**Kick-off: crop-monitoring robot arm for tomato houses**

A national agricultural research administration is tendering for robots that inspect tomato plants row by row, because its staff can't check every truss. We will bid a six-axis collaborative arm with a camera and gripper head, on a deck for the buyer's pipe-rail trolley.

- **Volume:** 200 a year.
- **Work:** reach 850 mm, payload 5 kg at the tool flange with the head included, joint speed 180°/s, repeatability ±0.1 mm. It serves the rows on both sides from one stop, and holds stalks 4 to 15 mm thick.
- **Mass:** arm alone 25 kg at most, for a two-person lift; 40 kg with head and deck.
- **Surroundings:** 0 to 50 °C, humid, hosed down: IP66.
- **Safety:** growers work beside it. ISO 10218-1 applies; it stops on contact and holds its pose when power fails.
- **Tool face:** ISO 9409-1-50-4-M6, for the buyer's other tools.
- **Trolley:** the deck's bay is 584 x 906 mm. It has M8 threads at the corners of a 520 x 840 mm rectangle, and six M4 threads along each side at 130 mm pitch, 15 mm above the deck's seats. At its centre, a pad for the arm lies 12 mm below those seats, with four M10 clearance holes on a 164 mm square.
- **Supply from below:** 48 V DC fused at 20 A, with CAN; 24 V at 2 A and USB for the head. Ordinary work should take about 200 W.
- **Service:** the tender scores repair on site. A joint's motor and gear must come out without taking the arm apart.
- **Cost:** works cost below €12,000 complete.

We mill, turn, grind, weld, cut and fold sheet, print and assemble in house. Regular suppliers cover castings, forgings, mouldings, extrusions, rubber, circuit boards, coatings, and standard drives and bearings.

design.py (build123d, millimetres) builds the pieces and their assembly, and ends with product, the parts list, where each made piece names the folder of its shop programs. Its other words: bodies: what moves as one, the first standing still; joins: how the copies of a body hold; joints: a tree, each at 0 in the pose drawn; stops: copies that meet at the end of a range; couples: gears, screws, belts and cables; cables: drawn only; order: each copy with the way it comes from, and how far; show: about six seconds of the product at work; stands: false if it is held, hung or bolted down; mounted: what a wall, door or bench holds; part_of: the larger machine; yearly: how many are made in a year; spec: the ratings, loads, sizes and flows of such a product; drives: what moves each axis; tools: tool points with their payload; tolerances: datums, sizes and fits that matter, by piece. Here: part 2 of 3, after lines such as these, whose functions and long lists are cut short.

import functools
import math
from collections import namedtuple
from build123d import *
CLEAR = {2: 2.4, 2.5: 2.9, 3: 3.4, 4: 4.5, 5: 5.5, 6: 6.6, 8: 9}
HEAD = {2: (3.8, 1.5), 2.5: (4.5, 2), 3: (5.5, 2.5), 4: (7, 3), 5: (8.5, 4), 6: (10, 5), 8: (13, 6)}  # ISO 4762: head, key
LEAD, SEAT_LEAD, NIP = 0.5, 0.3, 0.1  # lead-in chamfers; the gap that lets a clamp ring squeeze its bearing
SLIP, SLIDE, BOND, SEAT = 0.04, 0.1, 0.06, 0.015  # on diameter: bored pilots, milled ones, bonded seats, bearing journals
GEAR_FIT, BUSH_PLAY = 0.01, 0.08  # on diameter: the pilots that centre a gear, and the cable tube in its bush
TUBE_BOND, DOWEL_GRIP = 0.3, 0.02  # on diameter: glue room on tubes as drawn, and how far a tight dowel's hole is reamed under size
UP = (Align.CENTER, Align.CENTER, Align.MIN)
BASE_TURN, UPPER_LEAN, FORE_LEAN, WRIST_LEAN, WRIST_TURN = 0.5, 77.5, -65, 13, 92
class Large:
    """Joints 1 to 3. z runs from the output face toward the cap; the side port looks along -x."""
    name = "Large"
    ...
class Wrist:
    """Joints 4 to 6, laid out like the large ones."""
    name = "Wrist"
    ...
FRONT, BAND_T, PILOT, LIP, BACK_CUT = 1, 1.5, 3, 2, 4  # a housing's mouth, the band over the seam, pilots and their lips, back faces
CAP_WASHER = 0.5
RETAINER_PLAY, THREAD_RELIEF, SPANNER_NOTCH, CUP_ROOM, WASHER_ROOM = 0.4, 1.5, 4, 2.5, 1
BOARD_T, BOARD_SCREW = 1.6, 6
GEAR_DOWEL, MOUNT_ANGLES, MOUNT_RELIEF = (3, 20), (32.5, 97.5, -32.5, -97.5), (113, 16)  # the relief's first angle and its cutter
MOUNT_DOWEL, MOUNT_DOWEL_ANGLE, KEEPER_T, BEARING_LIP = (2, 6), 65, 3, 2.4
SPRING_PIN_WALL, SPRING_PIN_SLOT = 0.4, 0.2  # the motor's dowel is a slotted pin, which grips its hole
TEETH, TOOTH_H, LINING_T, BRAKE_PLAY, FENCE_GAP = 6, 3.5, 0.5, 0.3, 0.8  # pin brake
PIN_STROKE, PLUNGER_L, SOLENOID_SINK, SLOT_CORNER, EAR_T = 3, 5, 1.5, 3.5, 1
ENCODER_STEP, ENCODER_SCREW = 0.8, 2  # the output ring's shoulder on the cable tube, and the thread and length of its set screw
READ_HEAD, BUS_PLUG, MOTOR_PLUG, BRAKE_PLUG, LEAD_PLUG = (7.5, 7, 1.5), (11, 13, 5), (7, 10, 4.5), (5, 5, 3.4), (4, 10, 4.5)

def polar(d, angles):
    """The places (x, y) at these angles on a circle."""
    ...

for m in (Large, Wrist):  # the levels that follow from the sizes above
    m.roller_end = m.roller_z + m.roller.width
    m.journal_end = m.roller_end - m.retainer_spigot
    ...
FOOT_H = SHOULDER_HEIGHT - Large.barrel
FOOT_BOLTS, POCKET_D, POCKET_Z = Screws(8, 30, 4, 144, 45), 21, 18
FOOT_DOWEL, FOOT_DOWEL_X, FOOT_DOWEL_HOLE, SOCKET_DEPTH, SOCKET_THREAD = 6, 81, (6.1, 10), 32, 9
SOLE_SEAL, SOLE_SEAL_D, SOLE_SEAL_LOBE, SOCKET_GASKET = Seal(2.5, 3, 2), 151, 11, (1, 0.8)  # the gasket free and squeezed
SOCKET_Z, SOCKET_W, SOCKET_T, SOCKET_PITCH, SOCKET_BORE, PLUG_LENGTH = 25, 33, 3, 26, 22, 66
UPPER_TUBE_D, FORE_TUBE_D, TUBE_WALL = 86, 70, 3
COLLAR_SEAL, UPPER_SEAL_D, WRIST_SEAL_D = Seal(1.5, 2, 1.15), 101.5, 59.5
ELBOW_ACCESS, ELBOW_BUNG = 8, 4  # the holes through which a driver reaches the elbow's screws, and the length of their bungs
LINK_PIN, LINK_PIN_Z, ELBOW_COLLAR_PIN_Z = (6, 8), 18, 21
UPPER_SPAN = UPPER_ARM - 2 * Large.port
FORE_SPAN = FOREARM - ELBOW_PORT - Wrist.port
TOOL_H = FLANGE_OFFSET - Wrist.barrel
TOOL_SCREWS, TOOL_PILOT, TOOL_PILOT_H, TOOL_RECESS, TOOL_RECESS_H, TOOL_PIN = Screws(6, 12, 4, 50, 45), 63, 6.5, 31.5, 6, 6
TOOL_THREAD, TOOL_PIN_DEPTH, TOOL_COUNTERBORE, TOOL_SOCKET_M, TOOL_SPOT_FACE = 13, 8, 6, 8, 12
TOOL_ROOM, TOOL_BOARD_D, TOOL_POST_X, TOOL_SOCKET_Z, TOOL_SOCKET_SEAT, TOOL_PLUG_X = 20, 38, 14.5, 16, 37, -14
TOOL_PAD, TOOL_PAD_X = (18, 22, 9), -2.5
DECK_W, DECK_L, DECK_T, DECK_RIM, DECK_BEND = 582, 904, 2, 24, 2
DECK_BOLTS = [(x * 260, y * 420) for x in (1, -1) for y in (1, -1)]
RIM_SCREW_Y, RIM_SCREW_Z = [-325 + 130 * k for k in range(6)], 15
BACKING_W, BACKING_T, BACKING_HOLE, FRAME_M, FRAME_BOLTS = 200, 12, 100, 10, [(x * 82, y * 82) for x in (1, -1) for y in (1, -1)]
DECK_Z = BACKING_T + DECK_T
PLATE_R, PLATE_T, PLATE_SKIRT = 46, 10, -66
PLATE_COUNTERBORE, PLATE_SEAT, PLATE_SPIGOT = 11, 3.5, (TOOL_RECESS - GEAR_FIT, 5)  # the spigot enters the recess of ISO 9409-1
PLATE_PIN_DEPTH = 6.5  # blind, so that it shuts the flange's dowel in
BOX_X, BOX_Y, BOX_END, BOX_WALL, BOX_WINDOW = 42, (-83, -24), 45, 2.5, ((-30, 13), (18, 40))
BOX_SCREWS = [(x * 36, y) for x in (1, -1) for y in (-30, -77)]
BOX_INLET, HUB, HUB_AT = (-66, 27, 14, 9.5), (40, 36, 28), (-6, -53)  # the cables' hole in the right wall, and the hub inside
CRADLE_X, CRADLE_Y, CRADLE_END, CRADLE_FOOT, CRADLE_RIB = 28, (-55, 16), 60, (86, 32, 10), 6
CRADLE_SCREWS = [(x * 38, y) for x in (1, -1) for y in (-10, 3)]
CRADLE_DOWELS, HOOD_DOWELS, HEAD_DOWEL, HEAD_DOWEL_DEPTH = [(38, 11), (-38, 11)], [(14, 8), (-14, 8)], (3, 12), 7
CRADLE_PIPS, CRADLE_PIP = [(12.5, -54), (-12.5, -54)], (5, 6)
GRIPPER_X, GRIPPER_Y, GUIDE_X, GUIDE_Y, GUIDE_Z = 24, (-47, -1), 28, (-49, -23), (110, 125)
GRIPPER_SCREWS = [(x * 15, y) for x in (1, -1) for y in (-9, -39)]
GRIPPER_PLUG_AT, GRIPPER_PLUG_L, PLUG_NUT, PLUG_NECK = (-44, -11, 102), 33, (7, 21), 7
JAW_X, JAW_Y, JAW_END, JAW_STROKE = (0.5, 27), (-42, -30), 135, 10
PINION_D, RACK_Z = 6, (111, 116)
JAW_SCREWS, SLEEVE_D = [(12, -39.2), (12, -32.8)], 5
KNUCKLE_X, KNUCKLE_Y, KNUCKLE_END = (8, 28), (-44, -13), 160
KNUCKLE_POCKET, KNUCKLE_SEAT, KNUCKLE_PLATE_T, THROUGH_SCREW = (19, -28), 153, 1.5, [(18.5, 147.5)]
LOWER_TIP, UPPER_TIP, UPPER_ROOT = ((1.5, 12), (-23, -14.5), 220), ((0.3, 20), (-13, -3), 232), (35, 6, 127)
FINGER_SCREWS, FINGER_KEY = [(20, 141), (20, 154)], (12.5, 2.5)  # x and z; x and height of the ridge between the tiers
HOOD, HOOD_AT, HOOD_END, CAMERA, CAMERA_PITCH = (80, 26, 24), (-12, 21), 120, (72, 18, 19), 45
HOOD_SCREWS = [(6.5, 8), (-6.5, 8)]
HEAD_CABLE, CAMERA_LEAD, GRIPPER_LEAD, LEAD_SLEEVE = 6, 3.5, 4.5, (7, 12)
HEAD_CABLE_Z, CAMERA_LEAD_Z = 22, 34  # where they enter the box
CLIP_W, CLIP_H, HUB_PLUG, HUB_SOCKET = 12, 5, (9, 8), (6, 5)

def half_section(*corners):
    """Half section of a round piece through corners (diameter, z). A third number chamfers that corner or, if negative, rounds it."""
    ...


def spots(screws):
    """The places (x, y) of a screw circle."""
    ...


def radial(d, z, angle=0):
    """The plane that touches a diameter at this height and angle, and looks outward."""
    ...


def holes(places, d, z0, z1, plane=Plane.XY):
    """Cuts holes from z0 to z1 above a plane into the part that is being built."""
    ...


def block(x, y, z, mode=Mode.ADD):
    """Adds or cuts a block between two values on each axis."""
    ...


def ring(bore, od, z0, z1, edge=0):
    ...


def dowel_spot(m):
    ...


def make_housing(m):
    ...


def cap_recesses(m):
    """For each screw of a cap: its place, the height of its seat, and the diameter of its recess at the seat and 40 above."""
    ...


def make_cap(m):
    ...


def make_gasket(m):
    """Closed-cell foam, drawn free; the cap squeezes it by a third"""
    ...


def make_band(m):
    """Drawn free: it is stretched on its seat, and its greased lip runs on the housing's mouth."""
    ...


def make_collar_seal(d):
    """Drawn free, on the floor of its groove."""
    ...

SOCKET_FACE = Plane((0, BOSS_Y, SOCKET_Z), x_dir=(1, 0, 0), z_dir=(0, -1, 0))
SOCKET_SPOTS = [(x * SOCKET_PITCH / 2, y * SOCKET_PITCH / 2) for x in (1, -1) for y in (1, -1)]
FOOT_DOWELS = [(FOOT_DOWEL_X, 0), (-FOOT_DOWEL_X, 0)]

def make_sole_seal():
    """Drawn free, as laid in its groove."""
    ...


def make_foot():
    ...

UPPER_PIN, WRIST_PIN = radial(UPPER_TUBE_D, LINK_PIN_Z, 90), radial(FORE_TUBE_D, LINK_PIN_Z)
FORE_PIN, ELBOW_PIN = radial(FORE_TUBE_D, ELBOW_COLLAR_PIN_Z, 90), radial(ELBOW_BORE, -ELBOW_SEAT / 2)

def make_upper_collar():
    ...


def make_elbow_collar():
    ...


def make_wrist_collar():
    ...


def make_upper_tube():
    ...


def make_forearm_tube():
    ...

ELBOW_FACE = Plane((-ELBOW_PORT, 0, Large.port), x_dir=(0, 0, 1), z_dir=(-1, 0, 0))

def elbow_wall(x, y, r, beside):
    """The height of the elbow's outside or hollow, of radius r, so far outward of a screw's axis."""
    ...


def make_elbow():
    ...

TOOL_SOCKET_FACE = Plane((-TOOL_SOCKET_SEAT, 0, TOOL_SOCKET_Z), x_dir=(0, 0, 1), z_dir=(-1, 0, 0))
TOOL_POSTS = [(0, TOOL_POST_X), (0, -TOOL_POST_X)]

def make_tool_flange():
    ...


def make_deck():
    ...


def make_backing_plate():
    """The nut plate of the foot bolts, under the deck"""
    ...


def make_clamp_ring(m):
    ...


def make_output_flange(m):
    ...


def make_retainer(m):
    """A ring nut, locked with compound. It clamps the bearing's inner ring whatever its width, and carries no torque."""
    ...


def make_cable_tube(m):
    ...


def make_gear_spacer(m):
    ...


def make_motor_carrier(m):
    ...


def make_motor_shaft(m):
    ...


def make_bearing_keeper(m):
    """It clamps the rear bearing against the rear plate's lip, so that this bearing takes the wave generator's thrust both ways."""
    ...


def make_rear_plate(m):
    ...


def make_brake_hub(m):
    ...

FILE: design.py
def make_brake_ring(m):
    """The disc spring pinches its two linings between hub and pressure plate; it slips there when the pin catches a tooth at speed,
    so that the pin has only the light ring to stop dead. The teeth are dovetailed: each flank lies flat along the pin, and can't push it back."""
    with BuildPart() as part:
        with BuildSketch(Plane.XY.offset(m.brake_z)):
            Circle(m.clutch_d / 2)
            with PolarLocations(m.solenoid.pin / 2 / math.sin(math.radians(m.tooth_flank)), TEETH, 180 / TEETH):
                Polygon((0, 0), *polar(m.brake_d, (-m.tooth_flank, m.tooth_flank)), align=None)
            Circle(m.brake_d / 2, mode=Mode.INTERSECT)
            Circle((m.snap_ring.shaft + BRAKE_PLAY) / 2, mode=Mode.SUBTRACT)
        extrude(amount=m.brake_t)
    return part.part


def make_pressure_plate(m):
    with BuildPart() as part:
        with BuildSketch(mode=Mode.PRIVATE) as bore:
            Circle((m.snap_ring.shaft + BRAKE_PLAY) / 2)
            Rectangle(m.clutch_d, m.hub_flats + 2 * SLIDE, mode=Mode.INTERSECT)
        with BuildSketch(Plane.XY.offset(m.pressure_z)):
            Circle(m.clutch_d / 2)
            add(bore.sketch, mode=Mode.SUBTRACT)
        extrude(amount=m.pressure_t)
    return part.part


def make_drive_board(m):
    x, y, r = m.board_notch
    with BuildPart() as part:
        with BuildSketch():
            Circle(m.board_d / 2)
            split(bisect_by=Plane.YZ.offset(m.board_flat), keep=Keep.BOTTOM)
            Circle(m.board_bore / 2, mode=Mode.SUBTRACT)
            with Locations((x, y), (x, -y)):  # room for the cap's bosses
                Circle(r, mode=Mode.SUBTRACT)
            with Locations(m.posts):
                Circle(m.post_m / 2 + 0.1, mode=Mode.SUBTRACT)
        extrude(amount=BOARD_T)
    return part.part


def make_tool_board():
    with BuildPart() as part:
        with BuildSketch():
            Circle(TOOL_BOARD_D / 2)
            with Locations(TOOL_POSTS):
                Circle(Wrist.post_m / 2 + 0.1, mode=Mode.SUBTRACT)
        extrude(amount=BOARD_T)
    return part.part


# ---------------------------------------------------------------- bought pieces


@functools.cache
def make_screw(m, length):
    """ISO 4762."""
    head, key = HEAD[m]
    with BuildPart() as part:
        revolve(half_section((0, -length), (m, -length, 0.12 * m), (m, 0), (head, 0), (head, m, 0.09 * m), (0, m)), Axis.Z)
        with BuildSketch(Plane.XY.offset(m)):
            RegularPolygon(key / 2, 6, major_radius=False)
        extrude(amount=-0.55 * m, mode=Mode.SUBTRACT)
    return part.part


def make_set_screw(d, length):
    """ISO 4026."""
    with BuildPart() as part:
        revolve(half_section((0, -length), (d, -length, 0.2 * d), (d, 0, 0.1 * d), (0, 0)), Axis.Z)
        with BuildSketch():
            RegularPolygon(0.225 * d, 6, major_radius=False)
        extrude(amount=-0.4 * d, mode=Mode.SUBTRACT)
    return part.part


def make_hex_bolt():
    """ISO 4017 M8x12."""
    with BuildPart() as part:
        with BuildSketch():
            RegularPolygon(6.5, 6, major_radius=False)
        extrude(amount=5.3)
        with BuildSketch():
            Circle(4)
        extrude(amount=-12)
    return part.part


def make_dowel(d, length):
    with BuildPart() as part:
        Cylinder(d / 2, length, align=UP)
        chamfer(part.edges().filter_by(GeomType.CIRCLE), 0.1 * d)
    return part.part


def make_spring_pin(d, length):
    """ISO 8752, as it sits in its hole."""
    with BuildPart() as part:
        add(make_dowel(d, length))
        holes([(0, 0)], d - 2 * SPRING_PIN_WALL, 0, length)
        block((0, d), (-SPRING_PIN_SLOT / 2, SPRING_PIN_SLOT / 2), (0, length), Mode.SUBTRACT)
    return part.part


def make_insert(m, length):
    return ring(m, m + 1, -length, 0)


def raceway(bearing, z, gap):
    """The line between a bearing's rings; the row of balls or rollers is drawn with the inner one"""
    pitch, row, middle = (bearing.bore + bearing.od) / 2 + gap, (bearing.od - bearing.bore) / 10, z + bearing.width / 2
    return (pitch, z), (pitch, middle - row), (pitch + 2 * row, middle), (pitch, middle + row), (pitch, z + bearing.width)


def make_outer_ring(bearing, z):
    with BuildPart() as part:
        revolve(half_section(*raceway(bearing, z, 0.05), (bearing.od, z + bearing.width, 0.4), (bearing.od, z, 0.4)), Axis.Z)
    return part.part


def make_inner_ring(bearing, z):
    with BuildPart() as part:
        revolve(half_section(*raceway(bearing, z, -0.05), (bearing.bore, z + bearing.width, 0.4), (bearing.bore, z, 0.4)), Axis.Z)
    return part.part


def make_lip_seal(seal, z):
    """Its lip looks toward the gear's grease."""
    bore, od, width = seal
    with BuildPart() as part:
        revolve(half_section((bore, z), (bore + 1.2, z), (bore + 2, z + width - 1), (od - 1.4, z + width - 1), (od - 1.4, z), (od, z),
                             (od, z + width - 0.2), (bore + 1, z + width - 0.2), (bore, z + 0.8)), Axis.Z)
    return part.part


def make_wave_washer(m):
    """Drawn as a flat ring of its fitted height"""
    return ring(m.seal.od + 0.4, m.ball.od - 0.5, m.front_ball_z - WASHER_ROOM, m.front_ball_z)


def make_disc_spring(m):
    """Drawn as fitted."""
    bore, od, thickness, cone = m.disc
    with BuildPart() as part:
        revolve(half_section((bore, m.disc_z), (od, m.disc_z + cone), (od, m.pressure_z), (bore, m.disc_z + thickness)), Axis.Z)
    return part.part


def make_snap_ring(m, gap=3):
    _, groove, od, thickness = m.snap_ring
    with BuildPart() as part:
        add(ring(groove, od, m.disc_z - thickness, m.disc_z))
        if gap:
            block((0, od), (-gap / 2, gap / 2), (0, m.disc_z), Mode.SUBTRACT)
    return part.part


def make_brake_lining(m):
    return ring(m.lining_bore, m.clutch_d, 0, LINING_T)


def make_tail_bush(m):
    return ring(m.bush.bore, m.bush.od, m.shaft_end - m.bush.width, m.shaft_end, 0.4)


def make_cable_liner(m):
    return ring(m.tube_bore - 1, m.tube_bore - BOND, 1, m.tube_end + 0.3)


def make_circular_spline(m):
    with BuildPart() as part:
        add(ring(m.cup_d + 0.3, m.gear_d, m.gear_z, m.gear_end, LEAD))  # 202 teeth, drawn as a smooth face
        holes(spots(m.gear_screws), CLEAR[m.gear_screws.m], m.gear_z, m.gear_end)
        holes(m.gear_dowel, GEAR_DOWEL[0] + SLIDE, m.gear_z, m.gear_end)
    return part.part


def make_flexspline(m):
    inner = m.cup_d - 1.2  # 200 teeth, drawn as a smooth face
    with BuildPart() as part:
        revolve(half_section((m.boss_bore, m.cup_z, LEAD), (m.boss_d, m.cup_z), (m.boss_d, m.cup_z + 0.5), (m.cup_d, m.cup_z + 0.5, -2), (m.cup_d, m.gear_end), (inner, m.gear_end),
                             (inner, m.cup_z + 1.1, -1.4), (m.boss_d, m.cup_z + 1.1), (m.boss_d, m.tube_flange_z), (m.boss_bore, m.tube_flange_z)), Axis.Z)
        holes(spots(m.cup_screws), CLEAR[m.cup_screws.m], m.cup_z, m.tube_flange_z)
    return part.part


def make_wave_generator(m):
    """Its hub reaches into the cup, and carries the seal that runs on the cable tube."""
    od, (z0, z1) = m.cup_d - 1.4, m.cam_z
    with BuildPart() as part:
        revolve(half_section((m.cam_bore, m.tube_seal_z - 0.3, 0.3), (m.cam_bore + 5, m.tube_seal_z - 0.3), (m.cam_bore + 5, z0), (od, z0, LEAD), (od, z1, LEAD), (m.cam_bore, z1)), Axis.Z)
        for z in (z0, z1 - 1):  # the gap between the races of its thin bearing
            add(ring(0.8 * od, 0.94 * od, z, z + 1), mode=Mode.SUBTRACT)
    return part.part


def make_stator(m):
    with BuildPart() as part:
        add(ring(m.stator_bore, m.stator_d, m.stack_z, m.stack_end, 0.3))
        with Locations((0, 0, m.stack_z)), PolarLocations(m.stator_bore / 2, 18):
            Box(2.4, 1.2, m.stack, align=UP, mode=Mode.SUBTRACT)
    return part.part


def make_windings(m):
    inner, outer = m.stator_bore + 2.6, m.stator_d - 2 * m.stator_rim
    with BuildPart() as part:
        for z, tip in ((m.stack_z - m.winding, m.stack_z - m.winding), (m.stack_end, m.stack_end + m.winding)):
            add(ring(inner, outer, z, z + m.winding))
            with Locations((0, 0, tip)), PolarLocations((inner + outer) / 4, 18, 10):
                Box(outer - inner, 0.8, m.winding, mode=Mode.SUBTRACT)
    return part.part


def make_rotor(m):
    od, (start, end) = m.stator_bore - 1.2, m.rotor_z
    with BuildPart() as part:
        revolve(half_section((m.rotor_bore, start, 0.4), (od, start), (od, end), (m.rotor_bore, end, 0.4)), Axis.Z)
        with Locations((0, 0, start)), PolarLocations(od / 2, 16):
            Box(4, 0.6, end - start, align=UP, mode=Mode.SUBTRACT)
    return part.part


def make_motor_encoder_ring(m):
    return ring(*m.track, m.shaft_end, m.shaft_end + 1.5, 0.3)


def make_output_encoder_ring(m):
    """It sits on the cable tube's shoulder, and a set screw holds it."""
    bore, hub, z = m.tube_d - ENCODER_STEP, m.encoder_hub, m.encoder_z
    with BuildPart() as part:
        revolve(half_section((bore, z), (m.out_track, z), (m.out_track, z + 1), (hub, z + 1), (hub, m.tube_end), (bore, m.tube_end)), Axis.Z)
        holes([(0, 0)], ENCODER_SCREW, 0, -ENCODER_SCREW - 1, radial(hub, m.encoder_screw_z))
    return part.part


def make_solenoid(m):
    """The front of its steel body is the pin's guide."""
    length, width, height, pin, ear_x, ear_y = m.solenoid
    with BuildPart() as part:
        block((-length, 0), (-width / 2, width / 2), (0, height))
        with BuildSketch(Plane.XY.offset(SOLENOID_SINK)):
            with Locations((-ear_x, 0)):
                SlotCenterToCenter(2 * ear_y, 5, rotation=90)
        extrude(amount=EAR_T)
        holes([(-ear_x, side * ear_y) for side in (1, -1)], CLEAR[2], 0, height)
        holes([(0, height / 2)], pin + SLIDE, 2 - length, 0, Plane.YZ)
        holes([(0, height / 2)], pin + 1 + SLIDE, 2 - length, 2 - length + PLUNGER_L + PIN_STROKE, Plane.YZ)
    return part.part


def make_brake_pin(m):
    """Drawn pulled in: the arm is under power."""
    length, _, height, pin, *_ = m.solenoid
    with BuildPart() as part:
        with Locations(Plane.YZ.offset(2 - length)), Locations((0, height / 2)):
            Cylinder(pin / 2, length - 1.6, align=UP)
            Cylinder(pin / 2 + 0.5, PLUNGER_L, align=UP)
    return part.part


def make_standoff(m):
    with BuildPart() as part:
        with BuildSketch():
            RegularPolygon(HEAD[m.post_m][0] / 2, 6, major_radius=False)
        extrude(amount=m.post_h)
        with BuildSketch():
            Circle(m.post_m / 2)
        extrude(amount=-m.post_stud)
        holes([(0, 0)], m.post_m, m.post_h - 6, m.post_h)
    return part.part


def make_thermal_pad():
    """Drawn free; the tool board squeezes it against the flange."""
    with BuildPart() as part:
        Box(*TOOL_PAD, align=UP)
    return part.part


def make_read_head():
    with BuildPart() as part:
        Box(*READ_HEAD, align=UP)
    return part.part


def make_board_plug(size):
    """A keyed plug in its socket, with the groove of its latch."""
    with BuildPart() as part:
        Box(*size, align=UP)
        block((-0.3, 0.3), (-size[1], size[1]), (size[2] - 0.4, size[2]), Mode.SUBTRACT)
    return part.part


def make_base_socket():
    with BuildPart() as part:
        with BuildSketch():
            RectangleRounded(SOCKET_W, SOCKET_W, 3)
        extrude(amount=SOCKET_T)
        with BuildSketch(Plane.XY.offset(SOCKET_T)):
            RectangleRounded(19, 19, 3)
        extrude(amount=16)
        block((-5.5, 5.5), (13, 15), (SOCKET_T, 17))  # the latch
        with BuildSketch():
            Circle(SOCKET_BORE / 2 - 0.5)
        extrude(amount=-20)
        holes(SOCKET_SPOTS, CLEAR[3], 0, SOCKET_T)
    return part.part


def make_socket_gasket():
    """Drawn free"""
    with BuildPart() as part:
        with BuildSketch():
            RectangleRounded(SOCKET_W, SOCKET_W, 3)
            Circle(SOCKET_BORE / 2, mode=Mode.SUBTRACT)
            with Locations(SOCKET_SPOTS):
                Circle(CLEAR[3] / 2, mode=Mode.SUBTRACT)
        extrude(amount=SOCKET_GASKET[0])
    return part.part


def make_base_plug():
    start, end = SOCKET_T + 4, SOCKET_T + PLUG_LENGTH
    with BuildPart() as part:
        with BuildSketch(Plane.XY.offset(start)):
            RectangleRounded(28, 26, 6)
        extrude(amount=30)
        revolve(half_section((0, start + 30), (25, start + 30), (25, start + 35), (27, start + 35), (27, start + 45, 1), (23, start + 45), (23, end, -5), (0, end)), Axis.Z)
        with BuildSketch(Plane.XY.offset(start + 48)):  # gland nut
            RegularPolygon(12, 6, major_radius=False)
        extrude(amount=8)
        block((-5.5, 5.5), (13, 15.5), (20, 27))  # lock slider
        with BuildSketch(Plane.XY.offset(start)):
            RectangleRounded(19.4, 19.4, 3)
        extrude(amount=12, mode=Mode.SUBTRACT)
    return part.part


def make_tool_socket():
    with BuildPart() as part:
        revolve(half_section((0, -10), (8, -10), (8, 0), (11, 0), (11, 3, LEAD), (8, 3), (8, 8, LEAD), (6, 8), (6, 3), (0, 3)), Axis.Z)
    return part.part


def make_dust_cap():
    """It shuts the tool socket, which this head doesn't use; drawn free"""
    with BuildPart() as part:
        revolve(half_section((0, 4.5), (7, 4.5, 1), (7, 8), (10, 8), (10, 10, LEAD), (0, 10)), Axis.Z)
    return part.part


def make_cable_clip():
    """The head cable slides through it along x"""
    with BuildPart() as part:
        Box(CLIP_W, CLIP_W, 1.5, align=UP)
        with BuildSketch(Plane.YZ), Locations((0, CLIP_H)):
            Circle(HEAD_CABLE / 2 + 1.2)
            Circle(HEAD_CABLE / 2, mode=Mode.SUBTRACT)
            Rectangle(HEAD_CABLE - 2, HEAD_CABLE, align=(Align.CENTER, Align.MIN), mode=Mode.SUBTRACT)
        extrude(amount=4, both=True)
    return part.part


def make_strap(width, height):
    with BuildPart() as part:
        with BuildSketch():
            RectangleRounded(width + 3, height + 3, 7.5)
            RectangleRounded(width, height, 6, mode=Mode.SUBTRACT)
        extrude(amount=10, both=True)
    return part.part


# ---------------------------------------------------------------- head


def make_head_plate():
    with BuildPart() as part:
        with BuildSketch() as outline:
            with BuildLine():
                Polyline((-PLATE_R, 0), (-PLATE_R, PLATE_SKIRT), (-BOX_X, BOX_Y[0]), (BOX_X, BOX_Y[0]), (PLATE_R, PLATE_SKIRT), (PLATE_R, 0))
                CenterArc((0, 0), PLATE_R, 0, 180)
            make_face()
            fillet(outline.vertices().filter_by_position(Axis.Y, BOX_Y[0], PLATE_SKIRT), 4)
        extrude(amount=PLATE_T)
        d, length = PLATE_SPIGOT
        revolve(half_section((0, -length), (d, -length, LEAD), (d, 0), (0, 0)), Axis.Z)
        holes(CRADLE_DOWELS, HEAD_DOWEL[0] - DOWEL_GRIP, 0, PLATE_T)
        holes(spots(TOOL_SCREWS), CLEAR[TOOL_SCREWS.m], 0, PLATE_T)
        holes(spots(TOOL_SCREWS), PLATE_COUNTERBORE, PLATE_SEAT, PLATE_T)
        holes([(0, TOOL_SCREWS.pcd / 2)], TOOL_PIN + SLIDE, 0, PLATE_PIN_DEPTH)
        holes(CRADLE_SCREWS, 4, 0, PLATE_T)
        holes(BOX_SCREWS, CLEAR[3], 0, PLATE_T)
    return part.part


def make_head_box():
    centre, height = (0, sum(BOX_Y) / 2), BOX_Y[1] - BOX_Y[0]
    with BuildPart() as part:
        with BuildSketch(Plane.XY.offset(PLATE_T)), Locations(centre):
            RectangleRounded(2 * BOX_X, height, 3)
        extrude(amount=BOX_END - PLATE_T)
        fillet(part.edges().group_by(Axis.Z)[-1], 1.5)
        with BuildSketch(Plane.XY.offset(PLATE_T)):
            with Locations(centre):
                Rectangle(2 * (BOX_X - BOX_WALL), height - 2 * BOX_WALL)
            with Locations(BOX_SCREWS):
                Rectangle(8, 8, mode=Mode.SUBTRACT)
        extrude(amount=BOX_END - PLATE_T - BOX_WALL, mode=Mode.SUBTRACT)
        block(BOX_WINDOW[0], (BOX_Y[0], BOX_Y[0] + BOX_WALL), BOX_WINDOW[1], Mode.SUBTRACT)
        with BuildSketch(Plane.YZ.offset(BOX_X)), Locations(BOX_INLET[:2]):
            SlotCenterToCenter(*BOX_INLET[2:], rotation=90)
        extrude(amount=-BOX_WALL, mode=Mode.SUBTRACT)
        holes(BOX_SCREWS, 4, PLATE_T, PLATE_T + 8)
    return part.part


def make_box_grommet():
    """It grips both cables in the box's wall"""
    y, z, length, width = BOX_INLET
    with BuildPart() as part:
        for x, thick, lip in ((BOX_X, 1, 2), (BOX_X - BOX_WALL, BOX_WALL, 0.2), (BOX_X - BOX_WALL - 1, 1, 1.2)):
            with BuildSketch(Plane.YZ.offset(x)), Locations((y, z)):
                SlotCenterToCenter(length, width + lip, rotation=90)
            extrude(amount=thick)
        for d, level in ((HEAD_CABLE, HEAD_CABLE_Z), (CAMERA_LEAD, CAMERA_LEAD_Z)):
            holes([(y, level)], d, 0, 2 * BOX_X, Plane.YZ)
    return part.part


def make_cradle():
    face = BOX_END + 0.5
    with BuildPart() as part:
        with BuildSketch(Plane.XY.offset(PLATE_T)):
            RectangleRounded(*CRADLE_FOOT[:2], 5)
        extrude(amount=CRADLE_FOOT[2])
        block((-CRADLE_X, CRADLE_X), (-CRADLE_Y[1], CRADLE_Y[1]), (PLATE_T, face))
        block((CRADLE_RIB - CRADLE_X, CRADLE_X - CRADLE_RIB), (-20, 20), (PLATE_T, face), Mode.SUBTRACT)
        block((-CRADLE_X, CRADLE_X), CRADLE_Y, (face, CRADLE_END))
        block((CRADLE_X, CRADLE_X + 6), (-39, -22), (face, CRADLE_END))  # the notched lug on its right side
        holes([(-30, CRADLE_END - 1)], 5, CRADLE_X, CRADLE_X + 6, Plane.YZ)
        with Locations([(x, y, face) for x, y in CRADLE_PIPS]):
            Cylinder(CRADLE_PIP[0] / 2, CRADLE_PIP[1], align=UP)
        holes(CRADLE_SCREWS, CLEAR[4], PLATE_T, PLATE_T + CRADLE_FOOT[2])
        holes(CRADLE_DOWELS, HEAD_DOWEL[0] + SLIDE / 2, PLATE_T, PLATE_T + HEAD_DOWEL_DEPTH)
        holes(HOOD_DOWELS, HEAD_DOWEL[0] - SLIDE / 2, face, CRADLE_END)
        holes(GRIPPER_SCREWS + HOOD_SCREWS, CLEAR[4], face, CRADLE_END)
        holes(GRIPPER_SCREWS + HOOD_SCREWS, 8, face, CRADLE_END - 10)
    return part.part


CAMERA_BACK = HOOD_END - HOOD[2] + 4
CAMERA_SCREWS = [(HOOD_AT[0] + side * CAMERA_PITCH / 2, HOOD_AT[1]) for side in (1, -1)]
CAMERA_PORT = (HOOD_AT[0] + CAMERA[0] / 2 - 6, HOOD_AT[1])


def make_camera_hood():
    with BuildPart() as part:
        with BuildSketch(Plane.XY.offset(HOOD_END)), Locations(HOOD_AT):
            RectangleRounded(*HOOD[:2], 11)
        extrude(amount=-HOOD[2])
        fillet(part.edges().group_by(Axis.Z)[-1], 1.5)
        block((-18, 18), (2, 14), (CRADLE_END, CAMERA_BACK))
        block((18, 33), (2, 14), (CRADLE_END + 4, CRADLE_END + 14))
        with BuildSketch(Plane.XY.offset(CAMERA_BACK)), Locations(HOOD_AT):
            RectangleRounded(CAMERA[0] + 0.6, CAMERA[1] + 0.6, 7.3)
        extrude(amount=HOOD[2], mode=Mode.SUBTRACT)
        holes(CAMERA_SCREWS, CLEAR[3], CAMERA_BACK - 4, CAMERA_BACK)
        holes([CAMERA_PORT], 7, CAMERA_BACK - 4, CAMERA_BACK)
        holes(HOOD_SCREWS, 5, CRADLE_END, CRADLE_END + 8)
        holes(HOOD_DOWELS, HEAD_DOWEL[0] + SLIDE / 2, CRADLE_END, CRADLE_END + HEAD_DOWEL_DEPTH)
    return part.part


def finger_key():
    """The section of the ridge that keeps the upper finger from turning on the lower one"""
    x, high = FINGER_KEY
    with BuildSketch(Plane.XY.offset(JAW_END)) as ridge:
        Polygon((x - high, KNUCKLE_Y[1]), (x + high, KNUCKLE_Y[1]), (x, KNUCKLE_Y[1] + high), align=None)
    return ridge.sketch


def make_lower_finger():
    (x0, x1), (y0, y1), tip = LOWER_TIP
    with BuildPart() as part:
        block(KNUCKLE_X, KNUCKLE_Y, (JAW_END, KNUCKLE_END))
        block((x0, KNUCKLE_X[0]), (y0 - 3, y1), (JAW_END + 10, KNUCKLE_END))
        for z, grow in ((KNUCKLE_END, 3), (tip, 0)):
            with BuildSketch(Plane.XY.offset(z)), Locations((x0, y1)):
                Rectangle(x1 - x0, y1 - y0 + grow, align=(Align.MIN, Align.MAX))
        loft()
        fillet(part.edges().group_by(Axis.Z)[-1], 2)
        block((KNUCKLE_X[0], KNUCKLE_POCKET[0]), (KNUCKLE_Y[0], KNUCKLE_POCKET[1]), (KNUCKLE_SEAT, KNUCKLE_END), Mode.SUBTRACT)
        block(KNUCKLE_X, (JAW_Y[1], JAW_Y[1] + 6), (JAW_END - 6, JAW_END))  # the heel that lies on the jaw
        extrude(finger_key(), KNUCKLE_END - JAW_END - 4)
        holes(JAW_SCREWS, SLEEVE_D + 0.2, JAW_END, KNUCKLE_END)
        holes(THROUGH_SCREW, CLEAR[3], -KNUCKLE_Y[1], -KNUCKLE_Y[0], Plane.XZ)
        holes(THROUGH_SCREW, 6.2, -KNUCKLE_Y[0] - 3, -KNUCKLE_Y[0], Plane.XZ)
        holes(FINGER_SCREWS, 4, -KNUCKLE_Y[1], 7 - KNUCKLE_Y[1], Plane.XZ)
    return part.part


def make_upper_finger():
    ((x0, x1), (y0, y1), tip), (wide, top, back) = UPPER_TIP, UPPER_ROOT
    with BuildPart() as part:
        block((x0, wide), (y0, top), (back, KNUCKLE_END))
        fillet(part.edges().filter_by(Axis.Z).group_by(Axis.X)[-1].sort_by(Axis.Y)[-1], 4)
        for z, high in ((KNUCKLE_END, top), (tip, y1)):
            with BuildSketch(Plane.XY.offset(z)), Locations((x0, y0)):
                Rectangle(x1 - x0, high - y0, align=(Align.MIN, Align.MIN))
        loft()
        fillet(part.edges().group_by(Axis.Z)[-1], 2)
        extrude(Pos(0, 0, -0.5) * finger_key(), KNUCKLE_END - JAW_END - 3, mode=Mode.SUBTRACT)
        holes(FINGER_SCREWS, CLEAR[3], -top, -y0, Plane.XZ)
        holes(FINGER_SCREWS, 6.2, -top, 4 - top, Plane.XZ)
        holes(THROUGH_SCREW, 4, -y0 - 8, -y0, Plane.XZ)
    return part.part


def make_knuckle_plate():
    """The jaw's screws clamp it on two steel sleeves; it spreads the grip's pull over the knuckle"""
    with BuildPart() as part:
        with BuildSketch(), Locations(((KNUCKLE_X[0] + KNUCKLE_POCKET[0]) / 2, (KNUCKLE_Y[0] + KNUCKLE_POCKET[1]) / 2)):
            RectangleRounded(KNUCKLE_POCKET[0] - KNUCKLE_X[0] - 1, KNUCKLE_POCKET[1] - KNUCKLE_Y[0] - 1, 1)
        extrude(amount=KNUCKLE_PLATE_T)
        holes(JAW_SCREWS, CLEAR[3], 0, KNUCKLE_PLATE_T)
    return part.part


def make_left_finger(right):
    with BuildPart() as part:
        add(right)
        mirror(about=Plane.YZ, mode=Mode.REPLACE)
    return part.part


def make_gripper():
    with BuildPart() as part:
        block((-GRIPPER_X, GRIPPER_X), GRIPPER_Y, (CRADLE_END, GUIDE_Z[0]))
        chamfer(part.edges().filter_by(Axis.Z), 1.5)
        block((-GUIDE_X, GUIDE_X), GUIDE_Y, GUIDE_Z)
        block((GRIPPER_X - 2, GRIPPER_X + 10), (-18, GRIPPER_Y[1]), (CRADLE_END + 1, CRADLE_END + 20))  # its controller
        reach = JAW_X[0] + 15 + JAW_STROKE
        for side in (1, -1):  # the guideways
            block((side * JAW_X[0], side * reach), (JAW_Y[0] - 2.05, JAW_Y[1] + 2.05), (GUIDE_Z[1] - 9.05, GUIDE_Z[1] - 2.95), Mode.SUBTRACT)
            block((side * JAW_X[0], side * reach), (JAW_Y[0] + 1.95, JAW_Y[1] - 1.95), (GUIDE_Z[1] - 3, GUIDE_Z[1]), Mode.SUBTRACT)
        block((-reach, reach), (JAW_Y[0] - 2.05, JAW_Y[1] + 2.05), (RACK_Z[0] - 0.1, RACK_Z[1]), Mode.SUBTRACT)
        holes([(0, sum(JAW_Y) / 2)], PINION_D + 0.1, RACK_Z[0] - 10.1, RACK_Z[0])
        holes(GRIPPER_SCREWS, 4, CRADLE_END, CRADLE_END + 8)
        holes([GRIPPER_PLUG_AT[1:]], 8, -GRIPPER_X, 6 - GRIPPER_X, Plane.YZ)
    return part.part


JAW_THREADS = [(x, y - sum(JAW_Y) / 2) for x, y in JAW_SCREWS]


def make_jaw():
    """The right jaw, about the middle of its guideway; the left one is turned half round."""
    half = (JAW_Y[1] - JAW_Y[0]) / 2
    with BuildPart() as part:
        block(JAW_X, (-half, half), (GUIDE_Z[1] + 0.1, JAW_END))
        block((JAW_X[0], JAW_X[0] + 15), (2 - half, half - 2), (GUIDE_Z[1] - 3, GUIDE_Z[1] + 1))
        block((JAW_X[0], JAW_X[0] + 15), (-half - 2, half + 2), (GUIDE_Z[1] - 9, GUIDE_Z[1] - 3))
        block((-JAW_STROKE - 3, JAW_X[0] + 15), (PINION_D / 2 + 0.1, half + 2), RACK_Z)  # its rack, drawn without teeth
        block((-JAW_STROKE - 3, JAW_X[0]), (0, half + 2), (RACK_Z[1] - 1, RACK_Z[1]), Mode.SUBTRACT)
        holes(JAW_THREADS, 3, JAW_END - 7, JAW_END)
    return part.part


def make_pinion():
    with BuildPart() as part:
        with Locations((0, 0, RACK_Z[0] - 10)):
            Cylinder(PINION_D / 2, RACK_Z[1] - RACK_Z[0] + 9.9, align=UP)
    return part.part


def make_gripper_plug():
    """An angled M8 plug, about its knee."""
    reach = -GRIPPER_PLUG_AT[0] - GRIPPER_X
    with BuildPart() as part:
        barrel = half_section((0, -5), (9, -5, -1.5), (9, PLUG_NUT[0]), (PLUG_NECK, PLUG_NUT[0]), (PLUG_NECK, PLUG_NUT[1]), (9, PLUG_NUT[1]), (7, GRIPPER_PLUG_L), (0, GRIPPER_PLUG_L))
        revolve(Plane.XZ * barrel, Axis.Y)
        with Locations(Plane.YZ):
            Cylinder(4, reach + 6, align=UP)
        with Locations(Plane.YZ.offset(reach - 7)):
            Cylinder(5, 7, align=UP)
    return part.part


def make_plug_nut():
    """The plug's fluted coupling nut."""
    with BuildPart() as part:
        add(ring(PLUG_NECK, 10, *PLUG_NUT, LEAD))
        holes(polar(10.4, range(0, 360, 30)), 1.2, PLUG_NUT[0] + 6, PLUG_NUT[1])
    return part.part


HUB_PORTS = [*(Plane((HUB_AT[0] + HUB[0] / 2, BOX_INLET[0], z), z_dir=(1, 0, 0)) for z in (HEAD_CABLE_Z, CAMERA_LEAD_Z)), Plane((8, HUB_AT[1] - HUB[1] / 2, 31), z_dir=(0, -1, 0))]


def make_head_hub():
    """With a socket each for the head cable, the camera and the gripper"""
    with BuildPart() as part:
        with Locations((*HUB_AT, PLATE_T)):
            Box(*HUB, align=UP)
        for port in HUB_PORTS:
            holes([(0, 0)], HUB_SOCKET[0], 0, -HUB_SOCKET[1], port)
    return part.part


def make_hub_plug():
    (d, length), (nose, depth) = HUB_PLUG, HUB_SOCKET
    with BuildPart() as part:
        revolve(half_section((0, -depth), (nose, -depth, LEAD), (nose, 0), (d, 0), (d, length, 1), (0, length)), Axis.Z)
    return part.part


def make_camera():
    with BuildPart() as part:
        with BuildSketch(Plane.XY.offset(CAMERA_BACK)), Locations(HOOD_AT):
            RectangleRounded(*CAMERA[:2], 7)
        extrude(amount=CAMERA[2])
        holes([(HOOD_AT[0] + x, HOOD_AT[1]) for x in (-25, -9, 9, 25)], 8, CAMERA_BACK + CAMERA[2] - 0.6, HOOD_END)  # lenses
        holes(CAMERA_SCREWS, 3, CAMERA_BACK, CAMERA_BACK + 5)
        holes([CAMERA_PORT], 6, CAMERA_BACK, CAMERA_BACK + 6)
    return part.part


def make_camera_plug():
    """An angled USB plug, about the camera's back."""
    with BuildPart() as part:
        block((-3, 19), (-6.5, 9), (-17, -5))
        fillet(part.edges(), 2.5)
        with Locations((0, 0, -6)):
            Cylinder(3, 12, align=UP)
    return part.part


# ---------------------------------------------------------------- places
# J: a joint's housing. OUT: its output, which is turned like the piece that it is screwed to.

FLIP = Rot(180, 0, 0)
FOOT = Pos(0, 0, DECK_Z)
SOCKET = FOOT * SOCKET_FACE.offset(SOCKET_GASKET[1]).location
OUT1 = FOOT * Pos(0, 0, FOOT_H)
J1 = OUT1 * Rot(0, 0, BASE_TURN)
OUT2 = J1 * Large.port_face.location
J2 = OUT2 * Rot(0, 0, UPPER_LEAN + 180)
UPPER_START = J2 * Large.port_face.location
UPPER_END = UPPER_START * Pos(0, 0, UPPER_SPAN) * FLIP
J3 = UPPER_END * Large.port_face.location.inverse()
OUT3 = J3 * Rot(0, 0, FORE_LEAN - UPPER_LEAN + 180)
ELBOW = OUT3 * FLIP
FORE_START = ELBOW * ELBOW_FACE.location
FORE_END = FORE_START * Pos(0, 0, FORE_SPAN) * FLIP
J4 = FORE_END * Wrist.port_face.location.inverse()
OUT4 = J4 * Rot(0, 0, FORE_LEAN - WRIST_LEAN - 180)
J5 = OUT4 * Wrist.port_face.location.inverse()
OUT5 = J5 * Rot(0, 0, WRIST_TURN)
J6 = OUT5 * Wrist.port_face.location.inverse()
OUT6 = J6
TOOL = OUT6 * FLIP
HEAD_AT = TOOL * Pos(0, 0, TOOL_H) * Rot(0, 0, -90)
TOOL_BOARD_AT = TOOL * Pos(0, 0, TOOL_ROOM - Wrist.post_h) * FLIP
JAW_AT = HEAD_AT * Pos(0, sum(JAW_Y) / 2, 0)
CLIPS = [place * Plane((-7, side * m.r, centre - 7), x_dir=run, z_dir=(0, side, 0)).location  # on the flat cheeks of three bends
         for place, m, centre, side, run in ((J3, Large, Large.barrel, 1, (1, 0, 0)), (ELBOW, Large, Large.port, 1, (-1, 0, 0)), (J6, Wrist, Wrist.barrel, -1, (4, 0, -2)))]
LINK_PINS = [place * seat.offset(start).location for place, seat, start in (  # shoulder end to wrist end
    (UPPER_START, UPPER_PIN, -TUBE_WALL), (UPPER_END, UPPER_PIN, -TUBE_WALL), (FORE_START, ELBOW_PIN, -TUBE_WALL), (FORE_START, FORE_PIN, -TUBE_WALL), (FORE_END, WRIST_PIN, -LINK_PIN[1]))]
SLEEVE_AT = HEAD_AT * Plane((-24, -120, 76), z_dir=(1, 0.25, -0.9)).location
COIL_AT, COIL_RADII, STRAP_ANGLE = (188, -2), (87, 134), 63  # the spare cable on the deck, and where its strap sits
STRAP_WAY = (-COIL_RADII[0] * math.sin(math.radians(STRAP_ANGLE)), COIL_RADII[1] * math.cos(math.radians(STRAP_ANGLE)), 0)
STRAP = FOOT * Plane((COIL_AT[0] + COIL_RADII[0] * math.cos(math.radians(STRAP_ANGLE)), COIL_AT[1] + COIL_RADII[1] * math.sin(math.radians(STRAP_ANGLE)), 19.6), (0, 0, 1), STRAP_WAY).location

# name, size, number among its size, housing, output, and the bodies that carry housing and output
Joint = namedtuple("Joint", "name m k at out case driven")
JOINTS = [Joint("base", Large, 1, J1, OUT1, "shoulder", "base"), Joint("shoulder", Large, 2, J2, OUT2, "upper arm", "shoulder"),
          Joint("elbow", Large, 3, J3, OUT3, "upper arm", "forearm"), Joint("wrist 1", Wrist, 1, J4, OUT4, "forearm", "wrist link 1"),
          Joint("wrist 2", Wrist, 2, J5, OUT5, "wrist link 1", "wrist link 2"), Joint("wrist 3", Wrist, 3, J6, OUT6, "wrist link 2", "tool")]


def housed(m, piece, places=(Location(),)):
    """Copies in each housing of a size."""
    return [j.at * place * piece for j in JOINTS if j.m is m for place in places]


def driven(m, piece, places=(Location(),)):
    """Copies on each output of a size."""
    return [j.out * place * piece for j in JOINTS if j.m is m for place in places]


def at(places, z, turn=Location()):
    return [Pos(x, y, z) * turn for x, y in places]


def screwed(m, screws, z, turn=Location(), on=housed):
    return on(m, make_screw(screws.m, screws.length), at(spots(screws), z, turn))


def cap_screws(m, row):
    s, y, seat, length = m.cap_screws[row]
    return housed(m, make_screw(m.cap_m, length), [m.parting.location * p for p in at([(s, y), (s, -y)], seat + CAP_WASHER)])

def cap_washers(m):
    return housed(m, ring(m.cap_m, HEAD[m.cap_m][0] + 0.3, 0, CAP_WASHER), [m.parting.location * place * Pos(0, 0, seat) for place, seat, *_ in cap_recesses(m)])


def collar_screws(m, collars):
    return [c * p * make_screw(*m.port_screws[:2]) for c in collars for p in at(spots(m.port_screws), -m.port_grip, FLIP)]


def port_dowels(m, collars):
    dowel = make_dowel(m.dowel, 4 * m.dowel - 4)
    return [c * Pos(*dowel_spot(m)[0], 2 - 2 * m.dowel) * dowel for c in [j.out for j in JOINTS if j.m is m] + collars]


def on_head(piece, places):
    return [HEAD_AT * place * piece for place in places]


def both_sides(places):
    return [(side * x, y) for side in (1, -1) for x, y in places]


if __name__ == "__main__":
    assembly = Compound(children=[
        make_backing_plate(),  # Backing plate-1
        Pos(0, 0, BACKING_T) * make_deck(),  # Deck-1
        *[p * make_hex_bolt() for p in at(DECK_BOLTS, DECK_Z)],  # Deck bolt
        *[Pos(side * (DECK_W / 2 - DECK_T), y, BACKING_T + RIM_SCREW_Z) * Rot(0, -90 * side, 0) * make_screw(4, 8) for side in (1, -1) for y in RIM_SCREW_Y],  # Rim screw
        *[p * make_dowel(FOOT_DOWEL, 20) for p in at(FOOT_DOWELS, 1)],  # Foot dowel
        FOOT * make_foot(),  # Foot-1
        *[FOOT * p * ring(8.4, 16, 0, 1.6) for p in at(spots(FOOT_BOLTS), POCKET_Z)],  # Foot washer
        *[FOOT * p * make_screw(*FOOT_BOLTS[:2]) for p in at(spots(FOOT_BOLTS), POCKET_Z + 1.6)],  # Foot bolt
        FOOT * make_sole_seal(),  # Sole O-ring-1
        FOOT * SOCKET_FACE.location * make_socket_gasket(),  # Socket gasket-1
        SOCKET * make_base_socket(),  # Base socket-1
        *[SOCKET * p * make_screw(3, 10) for p in at(SOCKET_SPOTS, SOCKET_T)],  # Socket screw
        SOCKET * make_base_plug(),  # Base plug-1
        STRAP * make_strap(36.2, 24.2),  # Cable strap-1
        *housed(Large, make_housing(Large)),  # Large housing
        *housed(Large, make_cap(Large), [Large.parting.location]),  # Large cap
        *housed(Large, make_gasket(Large), [Large.parting.location]),  # Large gasket
        *cap_washers(Large),  # Large sealing washer
        *cap_screws(Large, 0),  # Large short cap screw
        *cap_screws(Large, 1),  # Large long cap screw
        *driven(Large, make_band(Large)),  # Large band
        *screwed(Large, Large.port_screws, -Large.port_grip, FLIP, driven),  # Large port screw
        *driven(Large, make_output_flange(Large)),  # Large output flange
        *driven(Large, make_inner_ring(Large.roller, Large.roller_z)),  # Large output bearing inner ring
        *housed(Large, make_outer_ring(Large.roller, Large.roller_z)),  # Large output bearing outer ring
        *housed(Large, make_clamp_ring(Large)),  # Large clamp ring
        *screwed(Large, Large.ring_screws, Large.roller_z - Large.ring_t, FLIP),  # Large ring screw
        *driven(Large, make_retainer(Large)),  # Large retainer
        *driven(Large, make_flexspline(Large)),  # Large flexspline
        *driven(Large, make_cable_tube(Large)),  # Large cable tube
        *driven(Large, make_cable_liner(Large)),  # Large cable bush
        *screwed(Large, Large.cup_screws, Large.tube_flange_z + Large.tube_flange_t, on=driven),  # Large cup screw
        *housed(Large, make_gear_spacer(Large)),  # Large gear spacer
        *housed(Large, make_circular_spline(Large)),  # Large circular spline
        *screwed(Large, Large.gear_screws, Large.gear_end),  # Large gear screw
        *housed(Large, make_dowel(*GEAR_DOWEL), at(Large.gear_dowel, (Large.seat_z + Large.gear_z - GEAR_DOWEL[1]) / 2)),  # Gear dowel
        *housed(Large, make_wave_generator(Large)),  # Large wave generator
        *housed(Large, make_motor_carrier(Large)),  # Large motor carrier
        *housed(Large, make_spring_pin(*MOUNT_DOWEL), at(Large.mount_dowel, Large.mount_z + LIP - MOUNT_DOWEL[1])),  # Motor dowel
        *housed(Large, make_screw(Large.mount_m, Large.mount_screw), at(Large.mount_spots, Large.mount_z + Large.mount_t)),  # Large motor screw
        *housed(Large, make_lip_seal(Large.seal, Large.seal_z)),  # Large shaft seal
        *housed(Large, make_lip_seal(Large.tube_seal, Large.tube_seal_z)),  # Large inner seal
        *housed(Large, make_inner_ring(Large.ball, 0), [Pos(0, 0, Large.front_ball_z), Pos(0, 0, Large.rear_ball_z)]),  # Large shaft bearing inner ring
        *housed(Large, make_outer_ring(Large.ball, 0), [Pos(0, 0, Large.front_ball_z), Pos(0, 0, Large.rear_ball_z)]),  # Large shaft bearing outer ring
        *housed(Large, make_stator(Large)),  # Large stator
        *housed(Large, make_windings(Large)),  # Large windings
        *housed(Large, make_rotor(Large)),  # Large rotor
        *housed(Large, make_motor_shaft(Large)),  # Large motor shaft
        *housed(Large, make_tail_bush(Large)),  # Large tail bush
        *housed(Large, make_wave_washer(Large)),  # Large wave washer
        *housed(Large, make_rear_plate(Large)),  # Large rear plate
        *housed(Large, make_bearing_keeper(Large)),  # Large bearing keeper
        *screwed(Large, Large.keeper_screws, Large.keeper_seat),  # Large keeper screw
        *housed(Large, make_standoff(Large), at(Large.posts, Large.plate_top)),  # Large standoff
        *housed(Large, make_brake_hub(Large)),  # Large brake hub
        *housed(Large, make_brake_ring(Large)),  # Large brake ring
        *housed(Large, make_brake_lining(Large), [Pos(0, 0, Large.brake_z - LINING_T), Pos(0, 0, Large.brake_end)]),  # Large brake lining
        *housed(Large, make_pressure_plate(Large)),  # Large pressure plate
        *housed(Large, make_disc_spring(Large)),  # Large disc spring
        *housed(Large, make_snap_ring(Large)),  # Large snap ring
        *housed(Large, make_solenoid(Large), [Pos(Large.solenoid_x, 0, Large.solenoid_z)]),  # Large brake solenoid
        *housed(Large, make_brake_pin(Large), [Pos(Large.solenoid_x, 0, Large.solenoid_z)]),  # Large brake pin
        *housed(Large, make_screw(2, 4), at(Large.ears, Large.plate_top + EAR_T)),  # Solenoid screw
        *housed(Large, make_motor_encoder_ring(Large)),  # Large motor encoder ring
        *housed(Large, make_output_encoder_ring(Large)),  # Large output encoder ring
        *housed(Large, make_set_screw(ENCODER_SCREW, ENCODER_SCREW), [radial(Large.encoder_hub - GEAR_FIT, Large.encoder_screw_z).location]),  # Encoder set screw
        *housed(Large, make_drive_board(Large), [Pos(0, 0, Large.board_z)]),  # Large drive board
        *housed(Large, make_screw(Large.post_m, BOARD_SCREW), at(Large.posts, Large.board_top)),  # Large board screw
        *housed(Large, make_read_head(), at([(Large.read_head_x, 0)], Large.board_z, FLIP)),  # Encoder read head
        *housed(Large, make_board_plug(BUS_PLUG), at([Large.tube_plug], Large.board_top, Rot(0, 0, 90)) + at([Large.port_plug], Large.board_top)),  # Bus plug
        *housed(Large, make_board_plug(MOTOR_PLUG), at([(Large.motor_plug_x, 0)], Large.board_z, FLIP)),  # Motor plug
        *housed(Large, make_board_plug(BRAKE_PLUG), at([Large.brake_plug], Large.board_top)),  # Brake plug
        *housed(Wrist, make_housing(Wrist)),  # Wrist housing
        *housed(Wrist, make_cap(Wrist), [Wrist.parting.location]),  # Wrist cap
        *housed(Wrist, make_gasket(Wrist), [Wrist.parting.location]),  # Wrist gasket
        *cap_washers(Wrist),  # Wrist sealing washer
        *cap_screws(Wrist, 0),  # Wrist short cap screw
        *cap_screws(Wrist, 1),  # Wrist long cap screw
        *driven(Wrist, make_band(Wrist)),  # Wrist band
        *screwed(Wrist, Wrist.port_screws, -Wrist.port_grip, FLIP, driven),  # Wrist port screw
        *driven(Wrist, make_output_flange(Wrist)),  # Wrist output flange
        *driven(Wrist, make_inner_ring(Wrist.roller, Wrist.roller_z)),  # Wrist output bearing inner ring
        *housed(Wrist, make_outer_ring(Wrist.roller, Wrist.roller_z)),  # Wrist output bearing outer ring
        *housed(Wrist, make_clamp_ring(Wrist)),  # Wrist clamp ring
        *screwed(Wrist, Wrist.ring_screws, Wrist.roller_z - Wrist.ring_t, FLIP),  # Wrist ring screw
        *driven(Wrist, make_retainer(Wrist)),  # Wrist retainer
        *driven(Wrist, make_flexspline(Wrist)),  # Wrist flexspline
        *driven(Wrist, make_cable_tube(Wrist)),  # Wrist cable tube
        *driven(Wrist, make_cable_liner(Wrist)),  # Wrist cable bush
        *screwed(Wrist, Wrist.cup_screws, Wrist.tube_flange_z + Wrist.tube_flange_t, on=driven),  # Wrist cup screw
        *housed(Wrist, make_gear_spacer(Wrist)),  # Wrist gear spacer
        *housed(Wrist, make_circular_spline(Wrist)),  # Wrist circular spline
        *screwed(Wrist, Wrist.gear_screws, Wrist.gear_end),  # Wrist gear screw
        *housed(Wrist, make_dowel(*GEAR_DOWEL), at(Wrist.gear_dowel, (Wrist.seat_z + Wrist.gear_z - GEAR_DOWEL[1]) / 2)),  # Gear dowel
        *housed(Wrist, make_wave_generator(Wrist)),  # Wrist wave generator
        *housed(Wrist, make_motor_carrier(Wrist)),  # Wrist motor carrier
        *housed(Wrist, make_spring_pin(*MOUNT_DOWEL), at(Wrist.mount_dowel, Wrist.mount_z + LIP - MOUNT_DOWEL[1])),  # Motor dowel
        *housed(Wrist, make_screw(Wrist.mount_m, Wrist.mount_screw), at(Wrist.mount_spots, Wrist.mount_z + Wrist.mount_t)),  # Wrist motor screw
        *housed(Wrist, make_lip_seal(Wrist.seal, Wrist.seal_z)),  # Wrist shaft seal
        *housed(Wrist, make_lip_seal(Wrist.tube_seal, Wrist.tube_seal_z)),  # Wrist inner seal
        *housed(Wrist, make_inner_ring(Wrist.ball, 0), [Pos(0, 0, Wrist.front_ball_z), Pos(0, 0, Wrist.rear_ball_z)]),  # Wrist shaft bearing inner ring
        *housed(Wrist, make_outer_ring(Wrist.ball, 0), [Pos(0, 0, Wrist.front_ball_z), Pos(0, 0, Wrist.rear_ball_z)]),  # Wrist shaft bearing outer ring
        *housed(Wrist, make_stator(Wrist)),  # Wrist stator
        *housed(Wrist, make_windings(Wrist)),  # Wrist windings
        *housed(Wrist, make_rotor(Wrist)),  # Wrist rotor
        *housed(Wrist, make_motor_shaft(Wrist)),  # Wrist motor shaft
        *housed(Wrist, make_tail_bush(Wrist)),  # Wrist tail bush
        *housed(Wrist, make_wave_washer(Wrist)),  # Wrist wave washer
        *housed(Wrist, make_rear_plate(Wrist)),  # Wrist rear plate
        *housed(Wrist, make_bearing_keeper(Wrist)),  # Wrist bearing keeper
        *screwed(Wrist, Wrist.keeper_screws, Wrist.keeper_seat),  # Wrist keeper screw
        *housed(Wrist, make_standoff(Wrist), at(Wrist.posts, Wrist.plate_top)),  # Wrist standoff
        *housed(Wrist, make_brake_hub(Wrist)),  # Wrist brake hub
        *housed(Wrist, make_brake_ring(Wrist)),  # Wrist brake ring
        *housed(Wrist, make_brake_lining(Wrist), [Pos(0, 0, Wrist.brake_z - LINING_T), Pos(0, 0, Wrist.brake_end)]),  # Wrist brake lining
        *housed(Wrist, make_pressure_plate(Wrist)),  # Wrist pressure plate
        *housed(Wrist, make_disc_spring(Wrist)),  # Wrist disc spring
        *housed(Wrist, make_snap_ring(Wrist)),  # Wrist snap ring
        *housed(Wrist, make_solenoid(Wrist), [Pos(Wrist.solenoid_x, 0, Wrist.solenoid_z)]),  # Wrist brake solenoid
        *housed(Wrist, make_brake_pin(Wrist), [Pos(Wrist.solenoid_x, 0, Wrist.solenoid_z)]),  # Wrist brake pin
        *housed(Wrist, make_screw(2, 4), at(Wrist.ears, Wrist.plate_top + EAR_T)),  # Solenoid screw
        *housed(Wrist, make_motor_encoder_ring(Wrist)),  # Wrist motor encoder ring
        *housed(Wrist, make_output_encoder_ring(Wrist)),  # Wrist output encoder ring
        *housed(Wrist, make_set_screw(ENCODER_SCREW, ENCODER_SCREW), [radial(Wrist.encoder_hub - GEAR_FIT, Wrist.encoder_screw_z).location]),  # Encoder set screw
        *housed(Wrist, make_drive_board(Wrist), [Pos(0, 0, Wrist.board_z)]),  # Wrist drive board
        *housed(Wrist, make_screw(Wrist.post_m, BOARD_SCREW), at(Wrist.posts, Wrist.board_top)),  # Wrist board screw
        *housed(Wrist, make_read_head(), at([(Wrist.read_head_x, 0)], Wrist.board_z, FLIP)),  # Encoder read head
        *housed(Wrist, make_board_plug(BUS_PLUG), at([Wrist.tube_plug], Wrist.board_top, Rot(0, 0, 90)) + at([Wrist.port_plug], Wrist.board_top)),  # Bus plug
        *housed(Wrist, make_board_plug(MOTOR_PLUG), at([(Wrist.motor_plug_x, 0)], Wrist.board_z, FLIP)),  # Motor plug
        *housed(Wrist, make_board_plug(BRAKE_PLUG), at([Wrist.brake_plug], Wrist.board_top)),  # Brake plug
        *[p * make_upper_collar() for p in (UPPER_START, UPPER_END)],  # Upper collar
        *[p * Pos(0, 0, COLLAR_SEAL.depth - COLLAR_SEAL.cord / 2) * make_collar_seal(UPPER_SEAL_D) for p in (UPPER_START, UPPER_END)],  # Upper O-ring
        *collar_screws(Large, [UPPER_START, UPPER_END]),  # Large port screw
        *port_dowels(Large, [UPPER_START, UPPER_END]),  # Large dowel
        UPPER_START * make_upper_tube(),  # Upper tube-1
        *[p * make_dowel(*LINK_PIN) for p in LINK_PINS],  # Link pin
        ELBOW * make_elbow(),  # Elbow-1
        *[ELBOW * Pos(x, y, elbow_wall(x, y, Large.r, ELBOW_ACCESS / 2) - ELBOW_BUNG) * make_dowel(ELBOW_ACCESS + 0.8, ELBOW_BUNG) for x, y in spots(Large.port_screws)],  # Elbow bung
        FORE_START * make_elbow_collar(),  # Elbow collar-1
        FORE_START * make_forearm_tube(),  # Forearm tube-1
        FORE_END * make_wrist_collar(),  # Wrist collar-1
        FORE_END * Pos(0, 0, COLLAR_SEAL.depth - COLLAR_SEAL.cord / 2) * make_collar_seal(WRIST_SEAL_D),  # Wrist O-ring-1
        *collar_screws(Wrist, [FORE_END]),  # Wrist port screw
        *port_dowels(Wrist, [FORE_END]),  # Wrist dowel
        *[p * make_cable_clip() for p in CLIPS],  # Cable clip
        TOOL * make_tool_flange(),  # Tool flange-1
        *[TOOL * p * make_dowel(TOOL_COUNTERBORE + 0.8, 6) for p in at(spots(Wrist.port_screws), TOOL_H - 6.5)],  # Sealing bung
        *[TOOL * p * make_standoff(Wrist) for p in at(TOOL_POSTS, TOOL_ROOM, FLIP)],  # Wrist standoff
        TOOL_BOARD_AT * make_tool_board(),  # Tool board-1
        *[TOOL_BOARD_AT * p * make_screw(Wrist.post_m, BOARD_SCREW) for p in at(TOOL_POSTS, BOARD_T)],  # Wrist board screw
        TOOL_BOARD_AT * Pos(0, 0, BOARD_T) * make_board_plug(BUS_PLUG),  # Tool bus plug-1
        TOOL_BOARD_AT * Pos(TOOL_PLUG_X, 0, 0) * FLIP * make_board_plug(LEAD_PLUG),  # Tool lead plug-1
        TOOL * Pos(TOOL_PAD_X, 0, TOOL_ROOM) * FLIP * make_thermal_pad(),  # Thermal pad-1
        TOOL * TOOL_SOCKET_FACE.location * make_tool_socket(),  # Tool socket-1
        TOOL * TOOL_SOCKET_FACE.location * make_dust_cap(),  # Dust cap-1
        HEAD_AT * Pos(0, TOOL_SCREWS.pcd / 2, -6) * make_dowel(TOOL_PIN, 12),  # Head dowel-1
        HEAD_AT * make_head_plate(),  # Head plate-1
        *on_head(make_screw(*TOOL_SCREWS[:2]), at(spots(TOOL_SCREWS), PLATE_SEAT)),  # Head screw
        HEAD_AT * make_head_box(),  # Head box-1
        HEAD_AT * make_box_grommet(),  # Box grommet-1
        *on_head(make_insert(3, 6), at(BOX_SCREWS, PLATE_T, FLIP)),  # Box insert
        *on_head(make_screw(3, 16), at(BOX_SCREWS, 0, FLIP)),  # Box screw
        HEAD_AT * make_head_hub(),  # Head hub-1
        *on_head(make_hub_plug(), [port.location for port in HUB_PORTS]),  # Hub plug
        *on_head(make_dowel(*HEAD_DOWEL), at(CRADLE_DOWELS, PLATE_T - HEAD_DOWEL[1] / 2) + at(HOOD_DOWELS, CRADLE_END - HEAD_DOWEL[1] / 2)),  # Cradle dowel
        HEAD_AT * make_cradle(),  # Cradle-1
        *on_head(make_screw(4, 16), at(CRADLE_SCREWS, PLATE_T + CRADLE_FOOT[2])),  # Cradle screw
        HEAD_AT * make_gripper(),  # Gripper-1
        *on_head(make_screw(4, 16), at(GRIPPER_SCREWS + HOOD_SCREWS, CRADLE_END - 10, FLIP)),  # Gripper screw
        HEAD_AT * Pos(GRIPPER_PLUG_AT) * make_gripper_plug(),  # Gripper plug-1
        HEAD_AT * Pos(GRIPPER_PLUG_AT) * Rot(90, 0, 0) * make_plug_nut(),  # Plug nut-1
        SLEEVE_AT * ring(GRIPPER_LEAD, LEAD_SLEEVE[0], 0, LEAD_SLEEVE[1], LEAD),  # Lead sleeve-1
        *[JAW_AT * Rot(0, 0, turn) * make_jaw() for turn in (0, 180)],  # Gripper jaw
        JAW_AT * make_pinion(),  # Gripper pinion-1
        HEAD_AT * make_lower_finger(),  # Right lower finger-1
        HEAD_AT * make_left_finger(make_lower_finger()),  # Left lower finger-1
        HEAD_AT * make_upper_finger(),  # Right upper finger-1
        HEAD_AT * make_left_finger(make_upper_finger()),  # Left upper finger-1
        *on_head(ring(3.2, SLEEVE_D, 0, KNUCKLE_SEAT - JAW_END), at(both_sides(JAW_SCREWS), JAW_END)),  # Knuckle sleeve
        *on_head(make_knuckle_plate(), [Pos(0, 0, KNUCKLE_SEAT), Pos(0, 0, KNUCKLE_SEAT + KNUCKLE_PLATE_T) * Rot(0, 180, 0)]),  # Knuckle plate
        *on_head(make_screw(3, 25), at(both_sides(JAW_SCREWS), KNUCKLE_SEAT + KNUCKLE_PLATE_T)),  # Knuckle screw
        *on_head(make_insert(3, 6), [Pos(x, KNUCKLE_Y[1], z) * Rot(-90, 0, 0) for x, z in both_sides(FINGER_SCREWS)]),  # Knuckle insert
        *on_head(make_screw(3, 20), [Pos(x, UPPER_ROOT[1] - 4, z) * Rot(-90, 0, 0) for x, z in both_sides(FINGER_SCREWS)]),  # Tier screw
        *on_head(make_insert(3, 6), [Pos(x, KNUCKLE_Y[1], z) * Rot(90, 0, 0) for x, z in both_sides(THROUGH_SCREW)]),  # Tier insert
        *on_head(make_screw(3, 35), [Pos(x, KNUCKLE_Y[0] + 3, z) * Rot(90, 0, 0) for x, z in both_sides(THROUGH_SCREW)]),  # Through screw
        HEAD_AT * make_camera_hood(),  # Camera hood-1
        *on_head(make_insert(4, 6), at(HOOD_SCREWS, CRADLE_END, FLIP)),  # Hood insert
        HEAD_AT * make_camera(),  # Camera-1
        *on_head(make_screw(3, 8), at(CAMERA_SCREWS, CAMERA_BACK - 4, FLIP)),  # Camera screw
        HEAD_AT * Pos(*CAMERA_PORT, CAMERA_BACK) * make_camera_plug(),  # Camera plug-1
    ])


# ---------------------------------------------------------------- pieces

WHITE, GREY, SLATE, DARK, PALE = "#e6e6df paint", "#63686a paint", "#505456 paint", "#565a5c plastic", "#dedcd6 plastic"
ALU, CAST, STEEL = "aluminium 6061-T6", "aluminium A356", "steel C45"
pieces = {}


def made(name, material, finish):
    pieces[name] = {"folder": name.lower().replace(" ", "_"), "material": material, "finish": finish}
